**Kick-off: in-line robotic tightening cell for vehicle seats**

Seat plants still tighten backrest bolts by hand and can't prove the torque of each one. We will build a robotic tightening cell: a guarded cabin over a pallet conveyor, where a robot arm tightens the bolts of a stopped seat. We expect to sell 40 a year.

**The job**
- Two M10 bolts with T50 recesses on the seat's right side, started by hand, three turns from tight. Up to 55 Nm, measured for each bolt.
- Two bits ready at all times, so that a model change doesn't stop the line.
- One seat every 20 s. The next seat is in place within 8 s of the last one leaving, and at least six wait ahead.

**What it meets**
- The seat: 26 kg, about 800 mm high. Four 12.4 mm holes under its rails, 444 by 390 mm apart. The bolts lie 133 and 50 mm behind the rear holes, 100 and 78 mm above the rails' underside.
- The line: pallets change over at 800 mm above the floor; the gap for our conveyor is 11.75 m.
- Floors up to 5 mm out either way.
- 400 V three-phase, 32 A, 10 kW; air at 6 bar.

**Limits**
- Cabin with its guards: 2.9 m along the line, 2.7 m across, 2.7 m high.
- 2,200 kg with conveyor and one empty pallet.
- Nobody may reach the moving arm, yet seats must pass without waiting for a gate. ISO 10218-2 and IEC 62046 apply.

**The arm**
It must be our own build, so that we control spares for 15 years. It carries 20 kg on an ISO 9409-1-50-4-M6 flange.

**Cost**
120,000 euros to build, conveyor included. Processes and suppliers are open.

## Design

**What the seat asks of the arm**

1. **Work from the far bolt.** With 245 mm of pallet and nest under the seat, this bolt is 1,145 mm above the floor and 1,518 mm in front of the arm's vertical axis. The tool must slope down 63° to clear the cushion. That puts the wrist centre about 1,110 mm out from the shoulder and 530 mm above it, a span of 1,230 mm. An upper arm of 650 mm and a forearm of 650 mm with a 120 mm offset reach 650 + 661 = 1,311 mm.

2. **Six axes on a pedestal behind the conveyor.** A gantry would still need a wrist to slope the tool and to swap bits. An arm hung over the seat loses on height: under a 2,700 mm limit, with 100 mm of roof and 450 mm from foot to shoulder, its shoulder hangs at 2,150 mm. The backrest reaches 1,837 mm, which leaves 313 mm for a 650 mm link to fold. The pedestal is a 220 by 8 mm steel pipe. At 1,200 Nm its bending stress is 1.2×10⁶ / 2.7×10⁵ = 4.4 MPa, so stiffness and room for cables set its size.

**Torque, axis by axis**

3. **Size at 20 kg, with its centre 200 mm beyond the flange and 100 mm off its axis.** Link masses are estimates.

| Axis | Drive | Holding need, Nm | Rated / peak, Nm |
|---|---|---|---|
| 1 | 2 kW, spur pair 4:1, cycloidal 30:1 | none | 859 / 1,000 |
| 2 | 2 kW, cycloidal 145.6:1 | 760 | 1,112 / 1,200 |
| 3 | 1 kW, cycloidal 121:1 | 290 | 412 / 550 |
| 4, 5 | 400 W, belt, strain wave 80:1 | 62 | 71 / 120 |
| 6 | 200 W frameless, strain wave 50:1 | 20, at 100 mm off axis | 24 / 70 |

Axis 2, stretched out: 9.81 × (20×1.6 + 4×1.34 + 9×1.15 + 30×0.75 + 22×0.33) = 760 Nm. The reducers' own main bearings carry the links. Axis 5 also has a thin ball bearing on the fork's far side.

4. **The wrist takes the tightening torque.** A reaction bar would need a firm spot on every seat model. The spindles stand square to axis 6, so it sees none of the torque. Axis 4 or 5 briefly sees up to 55 + 62 = 117 Nm. That is too near its 120 Nm peak to be sure, as the load's centre is assumed: work it out with the head's real mass before release.

5. **Iron low, aluminium high.** Base and turret are cast iron, since their mass sits near axis 1. Everything beyond the shoulder loads axis 2, so those links are A356. Cost decides the process. Milling the upper arm from solid would start with a block of at least 244 × 128 × 870 mm, or 73 kg, and at 40 a year a die never pays. Sand casting needs only patterns and core boxes, and gives hollow links with cored cable ways. Motor and reducer seats are finished in line at axes 2 and 3, where the input gear sits on the motor's shaft: all are ground but axis 3's 95 mm motor seat, which is bored.

**Two bits, one free path**

6. **Two angle nutrunners side by side, the second rolled 45° outward.** While the first works, the idle tip stands 232 × (1 − cos 45°) = 68 mm further back, clear of the seat's side. Each motor turns its spindle through 20:1 and 1.5:1, so 18,000 rpm becomes 600.

7. **Measure reaction, not current.** Motor and gearbox hang in two thin bearings, 0.5 mm clear of the housing, so their reaction passes through a torque transducer. A sprung holder gives 25 mm as the bit finds its recess, and a camera looks for the bolt.

**Keeping seats moving**

8. **Accumulating chain.** A plain chain would scrub under every waiting pallet; here free side rollers turn under a stopped one. Between entry and buffer stops there are 5,185 mm, room for eight pallets of 590 mm. The buffer stop is 1,855 mm before the station: at 276 mm/s the next seat takes 6.7 s.

9. **Locate the pallet, then the seat.** A round and a diamond pin, 520 mm apart, rise into hardened bushes. Four dowels enter the seat's rails, and four index plungers stop the torque from tipping it.

10. **Aluminium beams.** The section has 3,600 mm², so 22.2 m weigh 216 kg. The same section in steel adds about 410 kg and breaks the 2,200 kg limit. Over 4,235 mm between stands, a full queue (0.75 N/mm on each beam) sags it about 2.5 mm.

**Open to seats, closed to people**

11. **Light curtains with muting.** A gate at each side would cost time on every seat. The field runs from 890 to 1,940 mm, and four sensors in line at each curtain mute it while a pallet passes. A laser scanner watches the floor behind the openings below the conveyor. Three doors have interlocks, and two contactors cut the drives.

12. **Welded frame on posts of 80 mm square tube.** Sawing, drilling and welding need no special tools beyond jigs. Doors use a 40 mm aluminium profile with polycarbonate panes.

**Cables that turn with the arm**

13. **Through the hollow joints.** Leads hang in a loop in the pedestal, where 730 mm take the 171° of axis 1: 234° a metre, against 360° allowed. From the turret on, the tool leads run outside, in a conduit whose spring retractor gives length as the wrist turns.

**Making**
- The frame's tubes: sawn, drilled, welded, powder-coated; the pedestal's top is faced after welding.
- Sheet: laser-cut, deburred on every edge, then folded and coated where needed. Left raw under their coat, the edges would cut whoever fits or cleans the panels.
- Castings: sand-cast, then milled.
- Six arm covers: printed in PA12; 40 sets don't repay moulds.
- Aluminium profiles and plates: sawn or laser-cut, drilled, milled where needed.
- The arm's shafts and the tool housings: turned. The conveyor's shafts: sawn from bright bar, with milled keyways.
- Bought: motors, reducers, belts, bearings, chain, gear motor, controllers, curtains, hinges.

**Assembly and service**
1. Weld and coat the frame; lay the deck and bolt down the pedestal.
2. Join turret, swivel reducer and base on the bench, bolt them to the pedestal, and add the arm link by link.
3. Add the head, with each nutrunner built on the bench.
4. Set controllers and cabinet.
5. Level the stands, fit beams, shafts and chains, and tension with the jack screws.
6. Add pallet, guard wings, doors and walls; close the roof and hang the air unit outside.

Bit sockets change by hand, with room for eight spares in a tray. Gauge holes reset each axis's zero.

**Check against the brief**
- Two bolts, 55 Nm: not shown, as the spindles' peak is also 55 Nm, with nothing to spare. The nutrunner needs a higher peak, or proof of this one at the bit; torque accuracy to be tested.
- Two bits ready: not met. Both are fitted, but at the first one's slopes the second reaches neither bolt. At the far one its wrist centre would lie √(1,264² + 608²) = 1,403 mm from the shoulder, beyond the arm's 1,311 mm. A flatter slope that clears the cushion, or a new head layout, must be worked out; then its reach to each bolt is to be tested.
- 20 s a seat: about 12 s estimated, to be timed move by move, seat change included, and tested.
- Seat change in 8 s: met by calculation, 6.7 s and about 0.2 s for the pins.
- Six waiting: met, eight.
- Seat interface: met, 12 mm dowels stand 444 by 390 mm apart for the 12.4 mm holes.
- Changeover at 800 mm: met. Gap of 11.75 m: met, 11.72 m with both jacks fully out.
- Floor ±5 mm: met at the stands, which take ±15 mm, at the posts and at the guard wings. The stems of the wings' feet end 6 mm below the profile, enough for a high spot; 5 mm longer, they would meet it after 1 mm. Over a low spot 18 − 6 − 5 = 7 mm of M12 thread stay in the foot block, four turns: even a whole wing of 27 kg shears them by only 265 / (π × 12 × 7 / 2) = 2 MPa.
- Cabin: met, 2.62 × 2.38 × 2.40 m with curtains, handles and isolator.
- Mass: met, about 1,900 kg.
- 32 A: met, 15 A for the three drives. 10 kW: √3 × 400 × 15 = 10.4 kVA, and the 24 V supply adds up to 480 W and its own losses, so it depends on the power factor; the real power must be summed before release, then tested.
- Air at 6 bar: met, 0.6 × 804 = 482 N on a 32 mm piston, for a locating pin's peak of 430 N.
- 20 kg: met for holding. Fully stretched, axis 2 has only 440 Nm left to accelerate.
- Flange: met in its holes, its 31.5 mm centring bore and its 63 mm rim, which is 10 mm long. Behind it a collar of 5 mm stays at 70 mm: at 63 mm only (63 − 62) / 2 = 0.5 mm would be left round the reducer's output. Axis 6's gauge hole is in the 63 mm rim, 5 mm deep.
- Seats pass without a gate: met. Keeping people from the moving arm, and the standards: not shown. The curtains' distance must first be worked out from the arm's stopping time (ISO 13855); the rest is to be assessed on the first cell.
- 15 years of spares: served by our own links and standard drives, whose makers must still be asked how long they will supply them.
- 120,000 euros: not costed; a priced parts list is needed before release. Sand castings, printed covers, sawn frames and shared motors serve it.

**Trade-offs I accept, and one open point**
- The head meets the forearm at about −104° and +95° of axis 5, short of its ±125°; the controller's safety-rated zones keep them apart.
- The conduit gives 400 mm, while a full turn of axis 6 with half a turn of axis 4 would ask 515 mm; the controller limits their sum.
- The turret's neck may hide a shrinkage void of about 4 cm³. This stays open: the foundry must work out a feeder or chill for it, and the first castings must be sectioned.
- The nutrunners' dogs have only 0.02 mm of play a side.
- Two pins of the encoder board may stand 0.3 V above their supply, where 0.5 V is allowed.

design.py (build123d, millimetres) builds the pieces and their assembly, and ends with product, the parts list, where each made piece names the folder of its shop programs. Part 1 of 7:

FILE: design.py
"""In-line robotic tightening cell for vehicle seats: cabin, pallet conveyor, six-axis arm and a head with two angle nutrunners."""

import math
from bisect import bisect
from collections import defaultdict
from contextlib import contextmanager
from functools import cache
from itertools import accumulate
from types import SimpleNamespace as Sizes

from build123d import *


def ring(circle, count, start=None, centre=(0, 0)):
    """The places of a bolt circle; it starts half a pitch round unless told otherwise."""
    turns = [math.radians((180 / count if start is None else start) + 360 * k / count) for k in range(count)]
    return [(centre[0] + circle / 2 * math.cos(t), centre[1] + circle / 2 * math.sin(t)) for t in turns]


def grid(us, vs):
    return [(u, v) for u in us for v in vs]


def both(size, middle=0):
    return middle - size, middle + size


# ---------------------------------------------------------------- Sizes of the arm
# Each link has its origin on its own axis, with X forward, Y to the left and Z up.
ARM_FOOT = (0, 1850, 590)
SHOULDER = (150, 450)  # axis 2, out from axis 1 and up from the foot
UPPER_ARM = 650
ELBOW_OFFSET = 120
FOREARM = 650
WRIST = 100
WRIST_TILT = 15
# In the cell the controller's safety-rated zones keep the arm off posts, panes, conveyor and seat, and the head off the arm
RANGE = {1: (-170, 170), 2: (-90, 140), 3: (-150, 80), 4: (-180, 180), 5: (-125, 125), 6: (-360, 360)}
STOCK = 3  # on the machined faces of castings
DRAFT = 1.2
BOND = 0.04  # play for retaining compound
WIDE = 0.1  # seats over 100 across are beyond the boring head: those that line a motor up with its reducer are ground, the others milled this much over their pilots
CLEAR = {3: 3.4, 4: 4.5, 5: 5.5, 6: 6.6, 8: 9, 10: 11, 12: 13.5, 16: 17.5}  # ISO 273, medium
PITCH = {3: 0.5, 4: 0.7, 5: 0.8, 6: 1, 8: 1.25, 10: 1.5, 12: 1.75, 16: 2}  # ISO 261, coarse
O_RING = Sizes(cord=2, width=2.7, depth=1.6)

# Servo motors: rated torque and speed, flange square, pilot, bolt circle, shaft and key (DIN 6885).
# The large one has radial sockets; the others have flat angled plugs, whose `lead` runs along the case to the shaft (1) or to the rear (-1)
SERVO_2KW = Sizes(torque=9.55, rpm=2000, top_rpm=4500, side=130, length=232, flange=12, pilot=110, spigot=6, circle=145, m=8, shaft=22, reach=55, key=6, plug=24, lead=0)
SERVO_1KW = Sizes(torque=4.77, rpm=2000, top_rpm=4500, side=100, length=182, flange=10, pilot=95, spigot=4, circle=115, m=8, shaft=19, reach=40, key=6, plug=13, lead=1)
SERVO_400W = Sizes(torque=1.27, rpm=3000, top_rpm=6000, side=60, length=126, flange=7, pilot=50, spigot=3, circle=70, m=4, shaft=14, reach=30, key=5, plug=8, lead=-1)
FRAMELESS_TORQUE = 0.7

# Reducers: the case seats on z = 0 and reaches `depth` into its bore; the output face stands at `out`, `proud` of the case; threads are `tapped` diameters deep
CYCLO_1 = Sizes(ratio=30, rated=980, od=250, flange=22, circle=232, n=12, m=8, body=200, depth=22, out=50, proud=6, out_d=176, out_circle=146, out_n=8, out_m=12, tapped=2.25, shaft=98, bore=72, in_d=100, in_end=26, in_circle=86, in_m=5)
CYCLO_2 = Sizes(ratio=145.6, rated=1225, od=221, flange=20, circle=204, n=16, m=10, body=186, depth=22, out=48, proud=6, out_d=160, out_circle=130, out_n=12, out_m=12, tapped=2.25, shaft=26, bore=0, in_d=40, in_end=116, seal=55)
CYCLO_3 = Sizes(ratio=121, rated=412, od=190, flange=18, circle=173, n=12, m=8, body=150, depth=20, out=42, proud=6, out_d=118, out_circle=90, out_n=8, out_m=10, tapped=2, shaft=30, bore=0, in_d=40, in_end=41, seal=55)
WAVE_25 = Sizes(ratio=80, rated=82, od=115, flange=9, circle=102, n=12, m=4, body=90, depth=27.5, out=21, proud=4, out_d=76, out_circle=57, out_n=12, out_m=4, tapped=1.5, shaft=35, bore=29, in_d=42, in_end=33.5, in_circle=35.5, in_m=3)
WAVE_20 = Sizes(ratio=50, rated=33, od=95, flange=8, circle=84, n=12, m=3, body=74, depth=25.5, out=19, proud=4, out_d=62, out_circle=46, out_n=8, out_m=4, tapped=1.5, shaft=26, bore=21, in_d=34, in_end=31.5, in_circle=27.5, in_m=3)
CYCLO_PILOT, WAVE_PILOT = 4, 3  # how deep an output sits in its link
SEAL_WIDTH = 8
SPUR = Sizes(module=2, wheel=88, pinion=22, width=16, backlash=0.12)  # first stage of axis 1
PULLEY = Sizes(pitch=5, teeth=32, width=10, rim=1.5, hub=8.5, web=8.2, end=30.5, cord=0.57)  # HTD 5M; `end` is measured from the motor's flange
ROLL_BELT, TILT_BELT = ((length - PULLEY.teeth * PULLEY.pitch) / 2 for length in (275, 460))  # centre distances
TAKE_UP = 2  # each way from these: in to slide the belt on, out to tension it
# For each axis: rated torque at the reducer's input, reducer, efficiency of the whole train, and the peak torque and speed that the controller allows
TRAINS = {1: (SERVO_2KW.torque * SPUR.wheel / SPUR.pinion, CYCLO_1, 0.75, 1000, 200), 2: (SERVO_2KW.torque, CYCLO_2, 0.8, 1200, 180), 3: (SERVO_1KW.torque, CYCLO_3, 0.8, 550, 200),
          4: (SERVO_400W.torque, WAVE_25, 0.7, 120, 380), 5: (SERVO_400W.torque, WAVE_25, 0.7, 120, 380), 6: (FRAMELESS_TORQUE, WAVE_20, 0.7, 70, 550)}

BASE = Sizes(foot=380, plate=22, bolts=grid(both(155), both(155)), dowels=[(0, -175), (0, 175)], top=250, deck=209, under=185, recess=262, collar=110, bush=78, mouth=70, drains=ring(220, 4), jacks=grid(both(105), both(172)), rear=-212, front=187, port=85)
BASE_PARTING = 11
BASE_SLOT = Sizes(width=10.05, travel=1)  # for the second dowel; it points at the first one's hole
BASE_PLATE = Sizes(half=(77, 60), thick=6, window=(64, 52), screws=grid(both(71), both(48, BASE.port)))
# Heavy-duty connectors of sizes 16 B and 10 B: place, length of the flange, pitch of its screws and length of the cut-out
MULTIPOLES = {"Power": Sizes(at=(-43, BASE.port), length=113, pitch=103, window=86), "Encoder": Sizes(at=(2, BASE.port), length=93, pitch=83, window=65)}
MULTIPOLE = Sizes(width=43, pitch=32, window=35, flange=5, housing=29, hood=74, gland=98)
TOOL_SOCKETS, CAMERA_SOCKET = grid((44,), (BASE.port + 32, BASE.port - 6)), (44, BASE.port - 38)
SWIVEL_STOP = Sizes(radius=186, pin=20, sunk=35, sleeve=32, height=25, lug=26)  # a pin behind the base and a lug before the turret, which meet at 171 degrees either way
SWIVEL = BASE.deck - CYCLO_PILOT + CYCLO_1.out  # the turret's underside
MOTOR_1 = (-SPUR.module * (SPUR.wheel + SPUR.pinion) / 2, 0)
TURRET = Sizes(disc=310, crown=323, gear_room=306, motor_1=378, motor_2=45, drum=124, port=64, seal=85, ties=[*grid((0,), both(143)), *grid((-101,), both(101))])
ARM_INNER, ARM_OUTER, ARM_SEAT = -125, -200, -147  # the upper arm's two sides and the seats of its bolts
SKIRT = ARM_INNER + 4  # where the drums of turret and elbow end
STOP_RIB_END = SKIRT + 1  # where their stop ribs end
SEAT_2, SEAT_3 = (ARM_INNER - CYCLO_PILOT + unit.out for unit in (CYCLO_2, CYCLO_3))
ARM_PARTING, ARM_HEEL = -160, -119
ARM_HUBS = [Sizes(z=0, unit=CYCLO_2, boss=228, window=166, cap=204), Sizes(z=UPPER_ARM, unit=CYCLO_3, boss=192, window=122, cap=160)]
ARM_PORTS, ARM_PORT = [(-20, 235), (-20, 410)], 56  # the harness goes in and out
CONDUIT, HARNESS = 26, 18
SWIVEL_WAYS = Sizes(tools=(-10, -11), harness=(-12, 15), motors=(11.5, 15.5))  # through axis 1
# From the turret's clamp the leads hang loose down the pedestal, and come up again to a cleat in the base. Axis 1 twists the 730 that hang straight by 235 degrees a metre
# at most, and the loop gives the length that this takes. The cleat's ways and their diameters
LOOP = Sizes(x=-76, bottom=-455, gap=1.5, window=((-86, 40), both(60)), screws=both(90), height=15, ways={
    **{("Power", axis): d for axis, d in enumerate((8, 8, 5, 5, 5, 4), 1)}, **{("Encoder", axis): d for axis, d in enumerate((6, 6, 3, 3, 3, 3), 1)}, "battery": 3, "tool 1": 8, "tool 2": 8, "camera": 8})
# The upper arm's stop lugs: radius from their axis, height on the arm, and their buffers' middle and size along Y and Z
ARM_LUGS = [Sizes(radius=141, z=141, y=-97, size=(50, 22)), Sizes(radius=137, z=UPPER_ARM - 137, y=-113.5, size=(22, 50))]
ARM_PAD = Sizes(x=97, z=(180, 240), y=(-190, -134), holes=[(-178, 226), (-162, 208), (-146, 226)], lower=(-146, 105))  # tapped for a user's fittings, as is the arm's front below it
ARM_CLIPS = [(50, 220), (50, 420)]
FOREARM_CLIP, GUIDE_TURN = (410, -57), 30
TURRET_CLIP = Sizes(at=(-70, 295), post=50)  # holds the conduit's end outside the upper arm's plane; its post lies below the arm's sweep
# On the upper arm's outer side: the conduit runs round a sprung sheave
RETRACTOR = Sizes(at=(-97, 210), low=150, radius=82, travel=260, top=500, out=70, wall=3, screws=grid((-40,), (290, 440)))
ARM_TIES = grid(both(55), (170, 330, 495))  # they hold the casting on the mill
BUFFER = Sizes(thick=20, seat=20, floor=5, screws=grid(both(16), (0,)), lug=26, lead=1)  # on both sides of these lugs; they land `lead` degrees beyond each range
ELBOW = Sizes(rear=-130, front=292, drum=108, motor=-40, side=101, motor_pad=142, window=144, cap=178, mouth=188, hatch=120, hatch_z=105)
LIFTING_EYE = Sizes(at=(262, 247), d=13, thick=14)
GREASE_WAYS = {  # side, mouth, floor, place
    2: [("+X", SHOULDER[0] + TURRET.drum, SHOULDER[0] + 84, (SEAT_2 + 26, SHOULDER[1])), ("+Z", SHOULDER[1] + TURRET.drum, SHOULDER[1] + 84, (SHOULDER[0], SEAT_2 + 26))],
    3: [("-Z", -ELBOW.drum, -66, (0, SEAT_3 + 24))]}
SWIVEL_GREASE, ELBOW_VENT = grid((-15,), both(75)), [(0, 56)]
ELBOW_TIES = {"Y": [(-85, 135), (20, 170), (130, 170), (130, -10), (230, 120)], "X": [*grid(both(68), (120,)), (0, 176)]}  # they hold the casting on the mill
ELBOW_COVER_SCREWS = [(-72, -15), (72, -15), (-76, 135), (76, 135)]
BATTERY_BOARD = Sizes(width=80, height=50, z=0, holes=grid(both(35), both(20)), cells=grid((0,), (16, -2.5)))
CELL_HOLDER = Sizes(pins=52, hole=2.65, holes=[(-23.25, 6), (23.25, -6)])  # for an AA cell, IEC R6
NOSE = Sizes(seat=345, floor=331, circle=204, n=8, head=300)
ROLL_POSTS, ROLL_POST = [(-58, -18), (58, -18), (-42, -46), (42, -46)], 45
MOTOR_PLATE = 5
FORK = Sizes(start=347, wall=377, web=555, gap=50, belt=-82, cable=66, nose=72, tail=54, tail_x=489, bearing=78, access=72, window=84, hatch=64)
ROLL_OUTPUT = NOSE.seat + WAVE_25.out
FOREARM_STEPS = [(WAVE_25.od + 5, 360), (WAVE_25.body + 3, ROLL_OUTPUT - WAVE_PILOT), (WAVE_25.out_d, ROLL_OUTPUT), (46, ROLL_OUTPUT + 2), (42, 385)]  # bores of its bell and their floors
MOTOR_5 = (FOREARM - TILT_BELT, 0)
FORK_HATCH = (MOTOR_5[0] - 16, 0)
TILT_PLATE_SCREWS = [(-49, 0), (48, -16), (48, 16)]  # from the motor's axis
FORK_COVER_SCREWS = [(456, -30), (456, 30), (580, -53), (580, 53), (FOREARM + 45, -45), (FOREARM + 45, 45)]
HAND = Sizes(half=48, front=69, shoulder=38, floor=-12, seat=-40, wells=7.8)
SEAT_5 = -HAND.half + WAVE_PILOT - WAVE_25.out
TRUNNION = Sizes(journal=60, shoulder=53, end=63, bore=26, screws=ring(42, 4, 30))  # bearing 6812
SLEEVE = Sizes(rear=-10, d=68, stator=60, stack=(6, 26), brake=26, slot=4, screws=ring(48, 3, 60), key=32, dimple=1.5)  # motor of axis 6
SPACER = 5
BOARD = 1.6
FLANGE = Sizes(d=63, rim=10, collar=70, thick=12, wells=5, circle=50, pilot=31.5, dowel=(0, 25))  # ISO 9409-1-50-4-M6; the collar behind its rim centres on the reducer's output
# Mastering: with an axis at zero, a reamed hole in each of its two links takes the two parallel pins of a gauge. For each link {axis: (side, floor, place)}
ZERO_PIN = 7
ZERO_HOLES = {
    "base": {1: ("+X", 141, (0, 232))},
    "turret": {1: ("+X", 196, (0, 270)), 2: ("+X", SHOULDER[0] + 116, (-105, SHOULDER[1]))},
    "upper arm": {2: ("+X", 115, (ARM_PARTING, 0)), 3: ("-X", -96, (ARM_PARTING, UPPER_ARM))},
    "elbow": {3: ("-X", -100, (-111, 0)), 4: ("-Z", 16, (280, 0))},
    "forearm": {4: ("-Z", -68, (355, 0)), 5: ("-Z", -64, (FOREARM, -66))},
    "wrist": {(5, 6): ("-Z", -42, (52, 0))},
    "flange": {6: ("-Y", -26.5, (0, -6))}}

# Sculpted bodies, as rows (along, from, to across, from, to along the pattern's pull, fullness, parting)
TURRET_NECK = [(275, 44, 140, -58, 58, 3, 0), (320, 42, 172, -84, 62, 3.5, 0), (360, 42, 212, -92, 52, 4, 0), (410, 48, 240, -92, 36, 4, 0), (440, 60, 240, -88, 30, 4, 0)]
TURRET_TOWER = [(247, -158, -62, -46, 46, 2.5, 0), (285, -166, -54, -54, 54, 3, 0), (335, -179, -41, -68, 68, 5, 0), (386, -180, -40, -70, 70, 6, 0)]
ARM_ROWS = [(z, -half, half, -197, -128, 6, ARM_PARTING) for z, half in ((-122, 122), (12, 121), (150, 98), (320, 88), (500, 90), (640, 102), (752, 102))]
ARM_ENDS = dict(start=(122, "z"), end=(102, "z"))
ELBOW_ROWS = [(-138, -62, 196, -104, 98, 4, 0), (-60, -92, 216, -100, 98, 4, 0), (20, -98, 227, -98, 98, 4, 0), (120, -76, 232, -102, 100, 3.4, 0), (220, -8, 232, -110, 110, 2.3, 0), (275, 8, 232, -112, 112, 2, 0), (300, 8, 232, -112, 112, 2, 0)]
ELBOW_ROOM = [(-114, -62, 193, -94, 89, 4, 0), (-60, -82, 207, -91, 89, 4, 0), (20, -89, 218, -89, 89, 4, 0), (120, -65, 223, -93, 91, 3.4, 0), (220, 3, 223, -101, 101, 2.3, 0), (270, 18, 222, -102, 102, 2, 0)]
ELBOW_COVER_ROWS = [(-300, 18, 134, -104, 40, 4), (-250, -6, 142, -106, 42, 4), (-190, -38, 160, -106, 50, 4), (-130, -63, 196, -103, 97, 4)]  # drawn in on the upper arm's side, to pass the harness
FOREARM_ROWS = [(340, -77, 77, -77, 77, 2, 0), (360, -73, 73, -73, 73, 2, 0), (385, -60, 60, -60, 61, 2, 0), (415, -51, 51, -52, 56, 2.2, 0), (455, -52, 52, -58, 72, 3, 0), (500, -57, 57, -63, 79, 4, 0), (560, -65, 65, -63, 79, 4, 0), (600, -62, 62, -60, 74, 4, 0)]
FOREARM_ROOM = [(380, -50, 50, -50, 50, 2, 0), (415, -43, 43, -44, 48, 2.2, 0), (455, -44, 44, -50, 63, 3, 0), (500, -48, 48, -55, 70, 4, 0), (547, -54, 54, -55, 70, 4, 0)]
HAND_ROWS = [(-64, -42, 42, -42, 42, 2.2, 0), (-20, -45, 45, -44, 44, 2.4, 0), (35, -47, 47, -46, 46, 2.2, 0), (60, -49, 49, -48, 48, 2.1, 0), (76, -49, 49, -48, 48, 2.1, 0)]

# ---------------------------------------------------------------- Sizes of the head, from the tool flange
HEAD = Sizes(plate=16, deck=95, thick=10, length=340, half=85, foot=-85, rib_y=47, rib=8)
TOOLS = [Sizes(y=-45, roll=0), Sizes(y=45, roll=45)]
TOOL_Z, TOOL_X = 135, 400
CLAMPS, CLAMP_WIDTH, CLAMP_SCREWS = (60, 225, 327), 26, (-76, 0, 76)
YOKE = Sizes(thick=8, top=TOOL_Z + 12, screws=grid((*both(20), *both(60)), (HEAD.deck + HEAD.thick / 2,)))
DECK_SCREWS = [(8, -28), (8, 0), (8, 28), *grid((30, 90), both(HEAD.rib_y))]
RIB_SCREWS = grid(both(HEAD.rib_y), (-30, 70))
CAMERA = Sizes(x=145, side=70, bottom=-20, screws=grid(both(22, 145), (0,)))
HOLDER, HOLDER_THREAD = (158, -15), 50
# Along a nutrunner, from the middle of its angle head inside
TOOL = Sizes(d=48, bore=39, unit=38, thread=44, pilot=5, neck=-60, tube=140, tail=30, cap=40, spigot=15, sensor=40, gearbox=100, motor=140, ring=10, dog=(8, 4), hexagon=10, resolver=(21, 18), octagon=45, cap_screws=7)
FLOAT = Sizes(bore=30, d=37, width=4, shoulder=32, lip=35, nose=9, collar=8, end_play=0.5)  # motor and gearbox hang in two bearings 6706, 0.5 clear of the housing all round
SPINDLE = Sizes(seat=24, thread=36, output=40, collar=92, bush=96, end=116, shoulder=146, travel=25, shank=25, drive=12.7, slide=10, pin=154, groove=26, socket=180, tip=232)  # 1/2 inch square to ISO 1174
BIT = Sizes(d=9, flute=3.4, circle=9.8, play=0.2)  # T50 to ISO 10664
SPRING = Sizes(wire=1.4, outer=19, coils=7, free=58)

# ---------------------------------------------------------------- Sizes of the cabin
CABIN = Sizes(half=905, depth=2300, top=2400, eaves=2020, foot=105, sheet=2)
POST = Sizes(side=80, wall=5, x=850, rows=(50, 1200, 2250), plate=16)
WALL_M = POST.wall  # screws in the frame's tubes get one diameter of thread
POST_INNER, POST_OUTER = both(POST.side / 2, POST.x)
FRAME_TOP = CABIN.top - 2 * CABIN.sheet
BAYS = [(a + POST.side / 2, b - POST.side / 2) for a, b in zip(POST.rows, POST.rows[1:])]
HEADER = 40
DECK = Sizes(z=260, beam=140, sheet=5, bearers=(-760, -240, 240, 760), screws=grid(both(760), (1290, 1725, 2160)))
PEDESTAL = Sizes(pad=400, foot=340, foot_thick=20, top=400, top_stock=25, top_thick=23, d=220, wall=8, bolts=ring(410, 4))
ROOF_ROWS, ROOF_COLUMNS, ROOF_SEAM, FASCIA_FLANGE = (325, 925, 1375, 1975), (-600, 0, 600), 20, 75
ROOF_SCREWS = [*grid(both(POST.x), ROOF_ROWS), *grid(ROOF_COLUMNS, (*POST.rows[::2], *both(ROOF_SEAM, CABIN.depth / 2)))]
LAMP = Sizes(length=1000, y=700, screws=both(400), travel=2)
PROFILE = Sizes(side=40, slot=8, groove=10, wall=4, core=16, web=12, port=6.8, head=12)
PANE, PANE_LAP = 6, 8
PANEL_HOLE, PANE_HOLE = 6.5, 11  # screwed panes float on collar bushes, free to grow
DOOR = Sizes(width=800, side_width=680, z=1060, height=1910, hinges=(-818, 0, 818), handle=152, grip=175, gap=3, lock=140, lock_screws=both(30))  # heights from a leaf's middle
HINGE = Sizes(opens=110, height=62, thick=10, fixed=25, leaf=90, fixed_screw=17, leaf_screw=23, screws=both(19))
FRONT_HINGE, SIDE_HINGE = 806, 1929
JAMB = Sizes(x=POST_OUTER - HEADER / 2, y=SIDE_HINGE + DOOR.gap + POST.side / 2, screws=20)
WING = Sizes(width=360, deep=80, z=1052, height=1934, off=24, back=10)
WING_SCREWS = grid(both(WING.off), (-730, -67, 730))
CURTAIN = Sizes(z=1351, length=1218, lugs=both(430), travel=2, side=52, caps=(145, 40), field=1050, rim=20, plug=12)  # the long lower cap has no beams: the field begins 85 above the conveyor
PANEL_ROWS = (200, 770, 1340, 1910)
REAR_PANE = Sizes(pitch=582, gap=4)  # three panes, screwed to the posts, two mullions and the base beam
REAR_ROWS, REAR_MIDDLES = range(PANEL_ROWS[0], PANEL_ROWS[-1] + 1, 285), (0, *both(REAR_PANE.pitch))
REAR_SCREWS = [*grid(both(POST.x - REAR_PANE.pitch), REAR_ROWS), (0, REAR_ROWS[0])]
REAR_WALL_SCREWS = [(middle + x, z) for middle, (x, z) in grid(REAR_MIDDLES, REAR_SCREWS)]
STRIP = Sizes(x=848, half=32, z=(730, 1385), stop=1338, first=1262, pitch=61, hole=22.5, sounder=1490, screws=grid(both(25, 849), (742, 952, 1162, 1376)))
BUTTONS = ["Start button", "Mode button", "Fault button", "Request button", "Reset button", "Mode button", "Mode button", "Blanking plug", "Blanking plug"]
STOP_BOX = Sizes(side=68, depth=45, screws=grid(both(44), (0,)), line=(-6800, 3350))  # emergency stops at both ends of the conveyor and inside the side door
PENDANT = Sizes(width=190, height=270, thick=50, y=70, z=920, screws=grid((0,), (100, 180)))  # it hangs inside the side door
SCANNER = Sizes(side=78, z=260, screws=grid((0,), both(62)))  # watches the cabin's floor, under the conveyor's openings too
CABINET = Sizes(x=-POST_INNER, deep=335, y=(1680, 2200), z=(1440, 2015), rails=(1480, 1975), bolts=(1730, 1940, 2150), din=(1850, 1620), din_screws=(1712, 2168), switch=(-620, 1790))
CABINET_DOOR_SCREWS = grid((CABINET.y[0] + 12, CABINET.y[1] - 12), (CABINET.z[0] + 12, CABINET.z[1] - 12))
POWER_PORT = (-645, 1985)  # the mains come up through the deck
WALL_RAILS, WALL_SCREWS = (200, *CABINET.rails), (1300, 1680, 2100)
ARM_CONTROLLER = Sizes(x=(-605, -300), y=(1300, 2000), height=635)
TOOL_CONTROLLER = Sizes(x=(480, 700), y=(1850, 2150), height=400)
MODULES = {  # on the DIN rails: rail, middle, width, height, depth
    "Power supply": [(0, 1755, 65, 125, 127)], "Fuse module": [(0, 1812, 36, 90, 100)], "Safety controller": [(0, 1878, 90, 100, 115)], "Contactor": [(0, 1950, 45, 85, 95), (0, 2000, 45, 85, 95)],
    "Arm breaker": [(0, 2055, 54, 85, 70)], "Cell computer": [(1, 1790, 110, 120, 110)], "Conveyor inverter": [(1, 1900, 70, 140, 130)], "Circuit breaker": [(1, 1972, 54, 85, 70)],
    "Branch breaker": [(0, 2112, 54, 85, 70), (1, 2029, 54, 85, 70), (1, 2086, 54, 85, 70)], "Earth terminal": [(1, 2138, 40, 60, 70)]}
CELL_BOARD = Sizes(width=150, height=70, at=(2085, 1735), holes=grid(both(70), both(30)))
ISOLATOR = Sizes(z=1580, lugs=88, glands=(22, 50))  # outside, on the left rear post
AIR = Sizes(z=1100, y=-110, length=170, height=200, depth=48, bracket=4, lugs=80, ports=both(55, -110), fitting=22)  # outside too, under the isolator
AIR_LEAD = (-645, 1879)  # its cable goes down through the deck
EARTH = Sizes(cabinet=(2138, 1520), frame=(1640, CABINET.rails[0]), arm=(0, 14), line=-900)  # studs
HANGERS = Sizes(sides=(450, 950, 1600, 2060), across=both(450), line=(-6400, -5500, -4500, -3500, -2300, -1050, -300, 1100, 2000, 3000), off=9.5)
# Rows of gripping holes: the first hole's place, the pitch, and each cable's diameter
TOP_ENTRY = Sizes(at=(-780, 1878), pitch=8, ways=dict.fromkeys(range(13), 5))
BOTTOM_ENTRY = Sizes(at=(-645, 1710), pitch=13, ways={
    "line earth": 5, "entry muting": 6, "far sensor": 5, "entry button": 5, "near sensor": 5, "gear motor": 9, "exit button": 5, "exit muting": 6, "valves": 9, "arm data": 6,
    "tool data": 6, "arm logic": 6, "tool logic": 6, "air unit": 5, "inside button": 5, "frame earth": 5, "arm earth": 5, "arm power": 10, "tool power": 10})
CLEAT = Sizes(at=(-703, 1260), pitch=11, ways=dict(list(BOTTOM_ENTRY.ways.items())[:9]))
CLEAT_SCREWS = [(CLEAT.at[0] + k * CLEAT.pitch, CLEAT.at[1]) for k in (-1, len(CLEAT.ways))]

# ---------------------------------------------------------------- Sizes of the conveyor
LINE = Sizes(y=615, half=445, z=597, joints=(-7300, -4790, -1655, 1480, 3800), stands=(-7005, -2770, 1465, 3450))
BEAM = Sizes(height=208, box=28, width=76, wall=4, webs=(77, 147), track=173, shelf=10, ledge=15, grooves=(36, 158))
WEAR_STRIP = Sizes(count=4, gap=15, width=40, base=5, rib=11, height=12, dovetail=(10, 14, 3), anchor=30, access=9.8)  # each length is screwed at the end that the chain runs onto, and grows into the gap
STRIP_PITCH = (LINE.joints[-1] - LINE.joints[0]) / WEAR_STRIP.count
STAND = Sizes(legs=both(385), leg=80, beam=130, plate=(240, 260), thick=12, sleeve=90, sleeve_top=222, brace=(70, 100), screws=(138, 190), adjust=15, play=0.4)  # a leg slides `adjust` up or down in its shoe
GUSSET = Sizes(leg=120, width=70, wall=8, cheek=5, web=4, screw=80, access=15)
# Accumulating chain on the 12B-1 of ISO 606: its own rollers run on the wear strip's rib, and free rollers on both sides, `height` across and `width` over all, carry the pallet
CHAIN = Sizes(pitch=19.05, links=1220, teeth=26, pitch_d=158, roller=12, inner=11.7, plate=16, outer=20, height=24, width=43, y=393)
SHAFT = Sizes(d=30, key=8, key_length=32, bolts=grid(both(41.5), both(41.5)), flange=14, front=-495, idler=495, driven=600, gear=540)  # bearing units UCF206
# Each shaft stands at least `over` beyond the beams, and two jack screws push it out by up to `stroke`. One stroke is three link pairs; both take up 0.9 % of wear before any come out
JACK = Sizes(over=130, stroke=60, m=12, length=100, out=22, block=(20, 90, 35), lug=(12, 40, 25), seam=5)
END_PLATE = Sizes(thick=10, back=-335, nose=115, bottom=-114, top=104, columns=(40, 125), rows=both(35))  # its screws' columns are measured from the beam's end
SPLICE = Sizes(half=140, z=(58, 161), thick=6, screws=grid((*both(30), *both(125)), BEAM.webs), dowels=grid(both(77), BEAM.webs[:1]))
SENSORS = (-4980, -730)
TRAY = Sizes(x=600, length=360, width=200, top=838, thick=20, nest=32, floor=8, bit=11, bracket=4, screws=both(120))
PALLET = Sizes(x=-250, length=590, width=831, z=800, thick=20, window=(180, 220), groove=(30, 14), frame=(530, 610), tube=60, wall=4, sleeve=(16, 2.5), spacer=15, top=(500, 600), bolts=grid(both(160), both(275)))
NEST = Sizes(posts=grid(both(222), (-150, 240)), height=130, side=44, pin=12, cheek=15, screws=(-15, -40), lock=(15, 14))
STOP_X = PALLET.x + PALLET.length / 2 + 10
STOP_STROKE, STOP_PORT = 15, (40, 60)
PALLET_STOPS = {"entry stop": LINE.stands[0], "buffer stop": -1800, "pallet stop": STOP_X, "exit stop": LINE.stands[-1]}  # the buffer stop holds the queue short of the muting sensors
TIES = (PALLET_STOPS["buffer stop"], PALLET.x, STOP_X)
INDEX = Sizes(y=260, pin=15, bush=22, length=16, stroke=20, land=3, flat=9, dowels=[(-16, -45), (16, 45)], dowel_travel=1)  # a round and a diamond pin rise into the stopped pallet
VALVES = Sizes(half=35, height=100)
CURTAIN_X = POST_OUTER + WING.width + 6 + CURTAIN.side / 2
# Four muting sensors in line at each curtain, to IEC 62046: the pallet covers two before it breaks the field, then all four, and the last two until it has left
MUTING = Sizes(x=[x + dx for x, dx in grid(both(CURTAIN_X), (-285.5, -35, 35, 285.5))], screws=both(10), reach=95)
STOP_SENSORS = {name: x - 15 for name, x in PALLET_STOPS.items()}  # under each stopped pallet's front edge
SHAFT_Z = PALLET.z - (CHAIN.height + CHAIN.pitch_d) / 2
NEST_Z = PALLET.z + 2 * PALLET.thick + PALLET.tube + PALLET.spacer

# The seat, from the top of the nest in the pallet's middle
SEAT = Sizes(half=250, recliner=(-260, 168), bolts=[(-283, 100), (-200, 78)], seam=4, back_seam=24, side_seam=((-150, 195), (450, 275)), top_seams=(*both(110), *both(190)))
SEAT_BOLT = Sizes(m=10, length=14, head=9, floor=3, turns=3)  # those on the right come started by hand, this many turns from tight
BACKREST_ROWS = [(178, -228, 228, -345, -200, 4), (260, -240, 240, -360, -160, 4.5), (400, -246, 246, -392, -135, 4.5), (560, -238, 238, -432, -245, 4.5), (700, -224, 224, -468, -352, 4), (792, -212, 212, -474, -392, 3.5)]
CUSHION_ROWS = [(-140, -232, 232, 140, 262, 4), (-40, -256, 256, 134, 310, 4.5), (150, -262, 262, 160, 334, 4.5), (300, -260, 260, 170, 350, 4.5), (440, -252, 252, 170, 336, 4.5)]


# ---------------------------------------------------------------- Features
# Each works inside the open BuildPart. Along "X" a place is (y, z), along "Y" it is (x, z), along "Z" it is (x, y).
CUT = Mode.SUBTRACT
MIDDLE = [(0, 0)]


def across(axis, at=0):
    return {"X": Plane.YZ.offset(at), "Y": Plane.XZ.offset(-at), "Z": Plane.XY.offset(at)}[axis]


def spot(axis, at, place=(0, 0)):
    return across(axis, at).from_local_coords(place)


def pad(sketch, start, end, axis="Z", mode=Mode.ADD):
    extrude(across(axis, start) * sketch, abs(end - start), dir=spot(axis, end - start).normalized(), mode=mode)


def rod(d, start, end, axis="Z", at=MIDDLE, mode=Mode.ADD):
    with BuildSketch() as circles:
        with Locations(*at):
            Circle(d / 2)
    pad(circles.sketch, start, end, axis, mode)


def bore(d, start, end, axis="Z", at=MIDDLE):
    rod(d, start, end, axis, at, CUT)


def oblong(u, v, radius=0):
    return outline([(u[0], v[0]), (u[1], v[0]), (u[1], v[1]), (u[0], v[1])], radius)


def outline(points, radius=0, voids=()):
    def anticlockwise(loop):
        return loop if sum(a[0] * b[1] - a[1] * b[0] for a, b in zip(loop, [*loop[1:], loop[0]])) > 0 else loop[::-1]

    with BuildSketch() as shape:
        Polygon(*anticlockwise(points), align=None)
        if radius:
            fillet(shape.vertices(), radius)
        for void in voids:
            Polygon(*anticlockwise(void), align=None, mode=CUT)
    return shape.sketch


def block(x, y, z, radius=0, axis="Z", mode=Mode.ADD):
    """A box between pairs of coordinates, with its edges along the axis rounded."""
    u, v, w = {"X": (y, z, x), "Y": (x, z, y), "Z": (x, y, z)}[axis]
    pad(oblong(u, v, radius), *w, axis, mode)


def face_off(axis, at, beyond):
    pad(oblong(both(1000), both(1000)), at, beyond, axis, CUT)


def turned(profile, axis="Z", at=(0, 0), mode=Mode.ADD):
    """Revolves a closed profile of (radius, along) points."""
    origin, way, out = spot(axis, 0, at), spot(axis, 1), across(axis).x_dir
    revolve(Plane(origin, out, out.cross(way)) * outline(profile), Axis(origin, way), mode=mode)


def boss(d, root, tip, axis="Z", at=(0, 0), draft=3, mode=Mode.ADD):
    """A drafted round boss, d across at its tip."""
    turned([(0, root), (d / 2 + abs(tip - root) * math.tan(math.radians(draft)), root), (d / 2, tip), (0, tip)], axis, at, mode)


def drafted(u, v, root, tip, radius, axis="Z", mode=Mode.ADD):
    """A drafted oblong boss, u by v at its root."""
    lean = abs(tip - root) * math.tan(math.radians(2))
    top = oblong((u[0] + lean, u[1] - lean), (v[0] + lean, v[1] - lean), radius)
    loft([across(axis, root) * oblong(u, v, radius), across(axis, tip) * top], mode=mode)


def wrap(first, r1, second, r2):
    """The outline round two circles on the first axis, as a belt runs."""
    s = (r1 - r2) / (second - first)
    c = math.sqrt(1 - s * s)
    a, b = (first + r1 * s, r1 * c), (second + r2 * s, r2 * c)
    with BuildSketch() as shape:
        with BuildLine():
            ThreePointArc(a, (first - r1, 0), (a[0], -a[1]))
            Line((a[0], -a[1]), (b[0], -b[1]))
            ThreePointArc((b[0], -b[1]), (second + r2, 0), b)
            Line(b, a)
        make_face()
    return shape.sketch


def slots(width, travel, at, turn=0):
    with BuildSketch() as shape:
        with Locations(*at):
            SlotCenterToCenter(travel, width, rotation=turn)
    return shape.sketch


def box_section(width, height, wall):
    """Cold-formed hollow section to EN 10219."""
    with BuildSketch() as shape:
        RectangleRounded(width, height, 1.5 * wall)
        RectangleRounded(width - 2 * wall, height - 2 * wall, wall / 2, mode=CUT)
    return shape.sketch


def hexagon(flats):
    return outline(ring(flats / math.cos(math.pi / 6), 6))


def gear_outline(teeth):
    """Involute spur teeth, 20 degrees."""
    pitch = SPUR.module * teeth / 2
    base, root, tip = pitch * math.cos(math.radians(20)), pitch - 1.25 * SPUR.module, pitch + SPUR.module
    start = max(base, root)

    def unrolled(radius):
        angle = math.acos(min(base / radius, 1))
        return math.tan(angle) - angle

    def flank(tooth, side, radius):
        turn = 2 * math.pi * tooth / teeth + side * ((math.pi * SPUR.module / 2 - SPUR.backlash) / (2 * pitch) + unrolled(pitch) - unrolled(radius))
        return radius * math.cos(turn), radius * math.sin(turn)

    edges = []
    for k in range(teeth):
        for side in (-1, 1):
            edges.append(Edge.make_three_point_arc(*(flank(k, side, r) for r in (start, pitch, tip))))
            if start > root:
                edges.append(Edge.make_line(flank(k, side, root), flank(k, side, start)))
        edges += [Edge.make_line(flank(k, -1, tip), flank(k, 1, tip)), Edge.make_line(flank(k, 1, root), flank(k + 1, -1, root))]
    return Face(Wire(edges))


# ---------------------------------------------------------------- Lofts through rows
def section(x, y0, y1, z0, z1, n, mid, slope, side):
    """The outline across X at x: y0 to y1 wide at height mid, z0 to z1 high. n: 2 an ellipse, 3 full, 6 nearly square; (above, below) if they differ. Both halves lean in from mid by slope, the draft."""
    y, half, edges = (y0 + y1) / 2, (y1 - y0) / 2, []
    for high, power in zip((z1 - mid, z0 - mid), n if isinstance(n, tuple) else (n, n)):
        if abs(high) < 1e-6:
            edges.append(Edge.make_line((x, y1, mid), (x, y0, mid)))
            continue
        lean = min(slope * abs(high), 0.6 * half)
        turns = [k * math.pi / 400 for k in range(401)]
        rise = [abs(math.sin(t)) ** (2 / power) if 0 < k < 400 else 0 for k, t in enumerate(turns)]
        fine = [Vector(x, y + (half - lean * r) * math.copysign(abs(math.cos(t)) ** (2 / power), math.cos(t)), mid + high * r) for t, r in zip(turns, rise)]
        run = [0, *accumulate((b - a).length for a, b in zip(fine, fine[1:]))]
        spots = [(bisect(run, s := run[-1] * k / 12) - 1, s) for k in range(1, 12)]
        points = [fine[0], *(fine[i] + (fine[i + 1] - fine[i]) * ((s - run[i]) / (run[i + 1] - run[i])) for i, s in spots), fine[-1]]
        ways = [Vector(0, -lean, way * high).normalized() * (run[-1] / 12) for way in (1, -1)]
        edges.append(Edge.make_spline(points, ways, parameters=list(range(13)), scale=False))
    return Wire([edges[side < 0], Edge.make_line((x, y0, mid), (x, y1, mid))] if side else edges)


def rounded(s, depth, how):
    """Rows that close the end s over depth: a "dome", a barrel about "y" or "z" (which narrows at its tip, for draft), or "flat" with an edge of that radius."""
    x, y0, y1, z0, z1, n, mid = s
    y, out = (y0 + y1) / 2, []
    for f in (0.12, 0.2, 0.3, 0.4, 0.5, 0.6, 0.7, 0.8, 0.87, 0.93, 0.97, 0.99, 1):
        fy, fz = {"dome": (f, f), "y": (1, f), "z": (f, 1 - (1 - f) ** 4 * 1.3), "flat": (1, 1)}[how]
        edge = abs(depth) * (1 - f) * (how == "flat")
        out.append((x + depth * (1 - math.sqrt(1 - f * f)), y + (y0 - y) * fy + edge, y + (y1 - y) * fy - edge, mid + (z0 - mid) * fz + edge, mid + (z1 - mid) * fz - edge, n, mid))
    return out


def even(rows):
    """Rows at even steps, on curves that pass through the given ones and never overshoot them: a loft through uneven sections bulges."""
    flat = [(*r[:5], *(r[5] if isinstance(r[5], tuple) else (r[5], r[5])), r[6]) for r in rows]
    steps = [math.hypot(b[0] - a[0], max(abs(v - u) for u, v in zip(a[1:5], b[1:5]))) for a, b in zip(flat, flat[1:])]
    rates = [[(v - u) / h for u, v in zip(a, b)] for a, b, h in zip(flat, flat[1:], steps)]
    slopes = [rates[0], *([2 * p * q / (p + q) if p * q > 0 else 0 for p, q in zip(a, b)] for a, b in zip(rates, rates[1:])), rates[-1]]
    out, count = [], min(max(round(sum(steps) / 15), 20), 40)
    for i in range(count):
        s, k = i * sum(steps) / (count - 1), 0
        while k < len(steps) - 1 and s > steps[k]:
            s, k = s - steps[k], k + 1
        t, h = s / steps[k], steps[k]
        r = [(1 + 2 * t) * (1 - t) ** 2 * a + t * (1 - t) ** 2 * h * p + t * t * (3 - 2 * t) * b + t * t * (t - 1) * h * q for a, b, p, q in zip(flat[k], flat[k + 1], slopes[k], slopes[k + 1])]
        out.append((*r[:5], (r[5], r[6]), r[7]))
    return out


def laid(rows, wall, start, end, past):
    rows = [(*r[:5], r[5] if len(r) > 5 else 2.5, r[6] if len(r) > 6 else (r[3] + r[4]) / 2) for r in rows]
    if wall:
        slope = lambda k, i: (rows[min(k + 1, len(rows) - 1)][i] - rows[max(k - 1, 0)][i]) / (rows[min(k + 1, len(rows) - 1)][0] - rows[max(k - 1, 0)][0])
        rows = [(r[0], *(r[i] + wall * math.hypot(1, slope(k, i)) * (1 if i % 2 else -1) for i in range(1, 5)), *r[5:]) for k, r in enumerate(rows)]
    for way, how in ((1, start), (-1, end)):
        first, rest = (rows[0], rows[1:]) if way > 0 else (rows[-1], rows[-2::-1])
        first = (first[0] + way * (wall if how else -past * bool(wall)), *first[1:])
        rows = ((rounded(first, way * max(how[0] - wall, 1), how[1]) if how else [first]) + rest)[::way]
    return even(rows)


def body(rows, wall=0.0, start=None, end=None, side=0, past=1.0, draft=1.5, at=Plane.XY):
    """A smooth solid along X through rows (x, y0, y1, z0, z1, n, mid); n and mid may be left off; mid = z0 (a flat bottom) is for solid bodies with square or dome ends only.
    start, end: (depth, "dome", "y", "z" or "flat") closes that end inside the first or last x, round or with an edge radius, and the next row lies further in than depth; None cuts it square and leaves it open.
    With wall: the room inside, which runs past an open end. side: 1 or -1 gives only what lies above or below mid; a room then reaches 1 past it, so that a half shell is the one less the other. at: where X, Y and Z lie."""
    rows = [(*r[:6], r[6] - side * bool(wall)) for r in laid(rows, wall, start, end, past)]
    near = [(rows[max(k - 1, 0)], rows[min(k + 1, len(rows) - 1)]) for k in range(len(rows))]
    steep = [min(math.hypot(1, max(abs(b[1] - a[1]), abs(b[2] - a[2])) / (b[0] - a[0])), 4) for a, b in near]
    return Solid.make_loft([at * section(*r, math.tan(math.radians(draft)) * s, side) for r, s in zip(rows, steep)])


# ---------------------------------------------------------------- The arm's castings
# A skin is the outside as cast, with its machining stock; a room is what the core leaves hollow.
def o_ring_seat(d, face, into, axis="Z", at=(0, 0)):
    bore(d + 2 * O_RING.width, face, face + into * O_RING.depth, axis, [at])


def cycloid_seat(unit, face, axis, at=(0, 0), play=0):
    """Pilot bore, O-ring seat and bolt circle for a cycloidal reducer's case"""
    bore(unit.body + play, face, face + unit.depth + 2, axis, [at])
    o_ring_seat(unit.body, face, 1, axis, at)
    bore(unit.m, face, face + 20, axis, ring(unit.circle, unit.n, centre=at))


def zero_holes(link):
    for side, floor, place in ZERO_HOLES[link].values():
        bore(ZERO_PIN, floor, floor + int(side[0] + "12"), side[1], [place])


def stop_lugs(centre, arm_lug, turns):
    """The two ribs on a drum that the buffers land on; `turns` are the upper arm's least and greatest lean against that drum"""
    lugs, lean, tip = [], -arm_lug.y * math.tan(math.radians(2)), arm_lug.radius + arm_lug.size[1] / 2
    for side, turn in zip((-1, 1), turns):
        near = BUFFER.seat + BUFFER.thick - lean
        with BuildPart() as lug:
            for y in (STOP_RIB_END, 8):
                drafted(sorted((side * near, side * (near + BUFFER.lug + 2 * lean))), (tip - arm_lug.size[1] - 42, tip), 0, y, 4, "Y")
        lugs.append(Pos(spot("Y", 0, centre)) * Rot(0, turn + side * BUFFER.lead, 0) * lug.part)
    return lugs


def grease_ways(joint):
    """Radial ways into the room behind a reducer, tapped at their mouths"""
    for side, mouth, floor, place in GREASE_WAYS[joint]:
        turned([(0, mouth), (3.4, mouth), (3.4, floor + int(side[0] + "2")), (0.2, floor), (0, floor)], side[1], place, CUT)
        bore(8, mouth, mouth - int(side[0] + "16"), side[1], [place])


@cache
def base_skin():
    with BuildPart() as skin:
        for z in (-STOCK, BASE.plate + 2):
            drafted(both(BASE.foot / 2), both(BASE.foot / 2), BASE_PARTING, z, 36)
        turned([(0, 10), (166, 10), (164, 28), (159, 40), (156, 170), (150, 215), (149, BASE.top + STOCK), (0, BASE.top + STOCK)])
        for z in (-STOCK, 152):
            drafted((BASE.rear - 45, -100), both(84), BASE_PARTING, z, 12)  # with the print of the core that forms the rear face
        boss(BASE.recess - 10, BASE.top + STOCK, BASE.deck + STOCK, mode=CUT)
        drafted((BASE.rear - 4, -140), both(24), 140, BASE.top + STOCK, 14)  # carries the stop pin
    return skin.part


@cache
def base_room():
    with BuildPart() as room:
        turned([(0, -STOCK), (147, -STOCK), (144, 168), (130, BASE.under - 2), (0, BASE.under - 2)])
        block((BASE.rear + 14, -100), both(66), (26, 138), 10, "X")
        block((BASE.rear, BASE.rear + 20), both(BASE_PLATE.window[0]), both(BASE_PLATE.window[1], BASE.port), 10, "X")
    return room.part


@cache
def make_base():
    with BuildPart() as base:
        add(base_skin())
        add(base_room(), mode=CUT)
        face_off("Z", 0, -10)
        face_off("Z", BASE.top, 300)
        face_off("X", BASE.rear, -300)
        face_off("X", BASE.front, 300)  # locating face
        seat, bolts = BASE.deck - CYCLO_PILOT, ring(CYCLO_1.out_circle, CYCLO_1.out_n)
        bore(BASE.recess, BASE.deck, BASE.top)
        bore(CYCLO_1.out_d + WIDE, seat, BASE.deck)
        bore(BASE.collar, seat - 3, seat)  # collar of the cable tube
        bore(BASE.bush, seat - 5.2, seat)
        bore(BASE.mouth, 170, seat)
        bore(CLEAR[CYCLO_1.out_m], 170, seat, at=bolts)
        bore(CYCLO_1.out_d, 170, BASE.under)
        bore(CLEAR[16], 0, 30, at=BASE.bolts)
        bore(36, BASE.plate, 30, at=BASE.bolts)
        bore(10, 0, 30, at=BASE.dowels[:1])
        pad(slots(BASE_SLOT.width, BASE_SLOT.travel, BASE.dowels[1:], 90), 0, 30, mode=CUT)
        bore(CLEAR[6], 170, BASE.deck, at=BASE.drains)
        bore(8, 0, 30, at=BASE.jacks)
        bore(5, BASE.rear, BASE.rear + 20, "X", BASE_PLATE.screws)
        bore(5, BASE.rear, BASE.rear + 14, "X", [EARTH.arm])
        bore(SWIVEL_STOP.pin, BASE.top - SWIVEL_STOP.sunk - 2, BASE.top, at=[(-SWIVEL_STOP.radius, 0)])
        zero_holes("base")
    return base.part


@cache
def turret_skin():
    with BuildPart() as skin:
        rim = TURRET.disc / 2
        turned([(0, SWIVEL - 8), (rim, SWIVEL - 8), (rim, 270), (rim - 6, 278), (132, 290), (114, 314), (102, 319), (0, TURRET.crown)])
        add(body(TURRET_NECK, at=Plane.ZX))
        add(body(TURRET_TOWER, at=Plane.ZX))
        drum, face = TURRET.drum, TURRET.motor_2 + STOCK
        turned([(0, SKIRT - STOCK), (drum - 3, SKIRT - STOCK), (drum, 0), (drum - 3, 14), (drum - 12, 32), (drum - 26, face), (0, face)], "Y", SHOULDER)
        add(stop_lugs(SHOULDER, ARM_LUGS[0], RANGE[2]))
        boss(24, -70, ARM_OUTER + TURRET_CLIP.post - STOCK, "Y", TURRET_CLIP.at)
        for y in both(SWIVEL_STOP.lug / 2):
            drafted((120, SWIVEL_STOP.radius + 18), (SWIVEL - 8, SWIVEL + 32), 0, y, 4, "Y")
    return skin.part


@cache
def turret_rooms():
    with BuildPart() as gears:
        turned([(0, SWIVEL - 8), (95, SWIVEL - 8), (95, TURRET.gear_room - 4), (91, TURRET.gear_room), (0, TURRET.gear_room)])
        turned([(0, 283), (24, 283), (24, 318), (48, 345), (48, 386), (0, 386)], at=MOTOR_1)
    with BuildPart() as drum:
        floor, face = SEAT_2 + CYCLO_2.depth + 2 - STOCK, TURRET.motor_2 + STOCK
        turned([(0, SKIRT - STOCK), (110, SKIRT - STOCK), (110, SEAT_2 - STOCK), (CYCLO_2.body / 2 - STOCK, SEAT_2 - STOCK), (CYCLO_2.body / 2 - STOCK, floor), (20, floor), (20, -43), (100, -43), (108, -35), (108, 5), (92, 23), (52, 23), (52, face), (0, face)], "Y", SHOULDER)
    return gears.part, drum.part

@cache
def make_turret():
    with BuildPart() as turret:
        add(turret_skin())
        add(turret_rooms(), mode=CUT)
        face_off("Z", SWIVEL, 200)
        cycloid_seat(CYCLO_1, SWIVEL, "Z", play=WIDE)
        bore(TURRET.port, 300, 330)
        bore(TURRET.seal, 300, TURRET.gear_room + SEAL_WIDTH)
        bore(CLEAR[6], SWIVEL, 300, at=TURRET.ties)  # they hold the casting on the mill
        block((-190, -36), both(80), (TURRET.motor_1, 390), mode=CUT)
        bore(SERVO_2KW.pilot + WIDE, TURRET.motor_1 - 8, TURRET.motor_1, at=[MOTOR_1])
        o_ring_seat(SERVO_2KW.pilot, TURRET.motor_1, -1, at=MOTOR_1)
        bore(54, 279, 345, at=[MOTOR_1])
        bore(SERVO_2KW.m, TURRET.motor_1 - 20, TURRET.motor_1, at=ring(SERVO_2KW.circle, 4, centre=MOTOR_1))
        bore(250, SKIRT - 5, SKIRT, "Y", [SHOULDER])
        bore(CYCLO_2.od + 4, SKIRT, SEAT_2, "Y", [SHOULDER])
        cycloid_seat(CYCLO_2, SEAT_2, "Y", SHOULDER)
        bore(CYCLO_2.seal, SEAT_2, SEAT_2 + CYCLO_2.depth + 2 + SEAL_WIDTH, "Y", [SHOULDER])
        bore(CYCLO_2.in_d + 6, SEAT_2, -40, "Y", [SHOULDER])
        bore(210, TURRET.motor_2, TURRET.motor_2 + 20, "Y", [SHOULDER])
        bore(SERVO_2KW.pilot, 20, TURRET.motor_2, "Y", [SHOULDER])
        bore(SERVO_2KW.m, 20, TURRET.motor_2, "Y", ring(SERVO_2KW.circle, 4, centre=SHOULDER))
        bore(32, ARM_OUTER, ARM_OUTER + TURRET_CLIP.post, "Y", [TURRET_CLIP.at])
        bore(8, ARM_OUTER, ARM_OUTER + TURRET_CLIP.post + 20, "Y", [TURRET_CLIP.at])
        grease_ways(2)
        bore(8, TURRET.gear_room, TURRET.crown, at=SWIVEL_GREASE)
        zero_holes("turret")
    return turret.part


def cap_screws(d, centre=(0, 0)):
    return ring(d - 18, 4, centre=centre)


def lug_span(lug):
    """A stop lug begins at its buffers' edge nearest the axis, and runs on along the arm."""
    away = math.copysign(1, UPPER_ARM / 2 - lug.z)
    near = lug.z - away * (lug.size[1] / 2 + 1.5)
    return sorted((near, near + away * 53))


@cache
def upper_arm_skin():
    with BuildPart() as skin:
        add(body(ARM_ROWS, at=Plane.ZX, **ARM_ENDS))
        for hub in ARM_HUBS:
            boss(hub.boss, ARM_PARTING + 4, ARM_INNER + STOCK, "Y", (0, hub.z))
            boss(hub.cap, ARM_PARTING - 4, ARM_OUTER - STOCK, "Y", (0, hub.z))
        for lug in ARM_LUGS:
            drafted(both(BUFFER.seat + STOCK + 1), lug_span(lug), -134, lug.y + lug.size[0] / 2, 5, "Y")
        for y in ARM_PAD.y:
            drafted((60, ARM_PAD.x), ARM_PAD.z, ARM_PARTING, y, 3, "Y")
        for place in ARM_PORTS:
            boss(ARM_PORT + 22, -136, ARM_INNER + STOCK, "Y", place)
        for place in ARM_CLIPS + RETRACTOR.screws:
            boss(30, -180, ARM_OUTER - STOCK, "Y", place)
    return skin.part


@cache
def upper_arm_room():
    with BuildPart() as room:
        add(body(ARM_ROWS, 11, at=Plane.ZX, **ARM_ENDS))
        for hub in ARM_HUBS:
            boss(hub.unit.out_d + 16, -130, ARM_SEAT - 2, "Y", (0, hub.z), 20, CUT)
            boss(hub.window - 2 * STOCK, ARM_OUTER - STOCK, -170, "Y", (0, hub.z), 0)
    return room.part


@cache
def make_upper_arm():
    with BuildPart() as arm:
        add(upper_arm_skin())
        add(upper_arm_room(), mode=CUT)
        face_off("Y", ARM_OUTER, -220)
        face_off("Z", ARM_HEEL, -150)  # where the gate was
        for hub in ARM_HUBS:
            unit, centre = hub.unit, (0, hub.z)
            bore(hub.boss + 6, ARM_INNER, ARM_INNER + 5, "Y", [centre])
            bore(unit.out_d + WIDE, ARM_INNER - CYCLO_PILOT, ARM_INNER, "Y", [centre])
            bore(CLEAR[unit.out_m], ARM_PARTING, ARM_INNER, "Y", ring(unit.out_circle, unit.out_n, centre=centre))
            bore(hub.window, ARM_OUTER, -175, "Y", [centre])
            bore(unit.out_d - 4, -155, ARM_SEAT, "Y", [centre])
            bore(4, ARM_OUTER, -180, "Y", cap_screws(hub.cap, centre))
        bore(ARM_PORT + 28, ARM_INNER, ARM_INNER + 5, "Y", ARM_PORTS)
        bore(ARM_PORT, -150, ARM_INNER, "Y", ARM_PORTS)
        bore(8, ARM_OUTER, -175, "Y", ARM_CLIPS + RETRACTOR.screws)
        bore(5, ARM_PAD.x - 12, ARM_PAD.x, "X", ARM_PAD.holes)
        bore(8, 60, 120, "X", [ARM_PAD.lower])
        bore(CLEAR[6], ARM_OUTER, ARM_INNER, "Y", ARM_TIES)
        for lug in ARM_LUGS:
            for side in (-1, 1):
                block((side * BUFFER.seat, side * (BUFFER.seat + 10)), (ARM_INNER, 0), lug_span(lug), mode=CUT)
            bore(5, *both(BUFFER.seat), "X", [(lug.y + u, lug.z) if lug.size[0] > lug.size[1] else (lug.y, lug.z + u) for u, _ in BUFFER.screws])
        zero_holes("upper arm")
    return arm.part


@cache
def elbow_skin():
    with BuildPart() as skin:
        add(body(ELBOW_ROWS, at=Plane.XZ))
        drum = ELBOW.drum
        turned([(0, SKIRT - STOCK), (drum - 3, SKIRT - STOCK), (drum, 0), (drum - 4, 50), (ELBOW.cap / 2, ELBOW.side + STOCK), (0, ELBOW.side + STOCK)], "Y")
        add(stop_lugs((0, 0), ARM_LUGS[1], [180 - end for end in reversed(RANGE[3])]))
        x, z = LIFTING_EYE.at
        for y in both(LIFTING_EYE.thick / 2):
            drafted(both(17, x), (z - 36, z + 17), 0, y, 15, "Y")
    return skin.part


@cache
def elbow_room():
    with BuildPart() as room:
        add(body(ELBOW_ROOM, at=Plane.XZ))
        turned([(0, -45), (86, -45), (96, -20), (94, 48), (82, 84), (0, 84)], "Y")
        turned([(0, -110), (106, -110), (104, -62), (74, -50), (68, ELBOW.motor + STOCK), (0, ELBOW.motor + STOCK)], "Y", mode=CUT)
        floor, side = SEAT_3 + CYCLO_3.depth + 2 - STOCK, ELBOW.side + STOCK
        turned([(0, SKIRT - STOCK), (94, SKIRT - STOCK), (94, SEAT_3 - STOCK), (72, SEAT_3 - STOCK), (72, floor), (20, floor), (20, 0), (69, 0), (69, side), (0, side)], "Y")
        rod(ELBOW.mouth - 2 * STOCK, 255, 300, "X", [(0, ELBOW_OFFSET)])
        rod(ELBOW.hatch, -138, -105, "X", [(0, ELBOW.hatch_z)])
    return room.part


@cache
def make_elbow_housing():
    with BuildPart() as elbow:
        add(elbow_skin())
        add(elbow_room(), mode=CUT)
        face_off("X", ELBOW.rear, -200)
        face_off("X", ELBOW.front, 350)
        face_off("Y", SKIRT, -150)
        bore(CYCLO_3.od + 4, SKIRT, SEAT_3, "Y")
        cycloid_seat(CYCLO_3, SEAT_3, "Y")
        bore(CYCLO_3.seal, SEAT_3, SEAT_3 + CYCLO_3.depth + 2 + SEAL_WIDTH, "Y")
        bore(CYCLO_3.in_d + 6, SEAT_3, ELBOW.motor, "Y")
        bore(ELBOW.cap + 6, ELBOW.side, 120, "Y")
        bore(ELBOW.window, 70, ELBOW.side, "Y")
        bore(ELBOW.motor_pad, ELBOW.motor, -30, "Y")
        bore(SERVO_1KW.pilot, ELBOW.motor - 5, ELBOW.motor, "Y")
        bore(SERVO_1KW.m, ELBOW.motor - 20, ELBOW.motor, "Y", ring(SERVO_1KW.circle, 4))
        bore(4, ELBOW.side - 12, ELBOW.side, "Y", cap_screws(ELBOW.cap))
        roll = (0, ELBOW_OFFSET)
        bore(ELBOW.mouth, 262, ELBOW.front, "X", [roll])
        bore(6, ELBOW.front - 16, ELBOW.front, "X", ring(NOSE.circle, NOSE.n, centre=roll))
        bore(4, ELBOW.rear, ELBOW.rear + 12, "X", ELBOW_COVER_SCREWS)
        bore(3, ELBOW.rear, ELBOW.rear + 10, "X", BATTERY_BOARD.holes)
        bore(CLEAR[6], *both(120), "Y", ELBOW_TIES["Y"])
        bore(CLEAR[6], ELBOW.rear, ELBOW.rear + 20, "X", ELBOW_TIES["X"])
        grease_ways(3)
        bore(8, SEAT_3, ELBOW.motor, "Y", ELBOW_VENT)
        bore(LIFTING_EYE.d, *both(LIFTING_EYE.thick), "Y", [LIFTING_EYE.at])
        zero_holes("elbow")
    return elbow.part


def cheek(inset=0):
    return wrap(FORK.tail_x, FORK.tail - inset, FOREARM, FORK.nose - inset)


@cache
def forearm_skin():
    with BuildPart() as skin:
        sides = (FORK.belt - STOCK, 0, FORK.cable + STOCK)
        loft([across("Y", y) * cheek(abs(y) * math.tan(math.radians(DRAFT))) for y in sides], ruled=True)
        add(body(FOREARM_ROWS, at=Plane.XZ))
        for y in both(12):
            drafted(both(14, FOREARM_CLIP[0]), (FOREARM_CLIP[1] - 2, -45), 0, y, 3, "Y")
    return skin.part
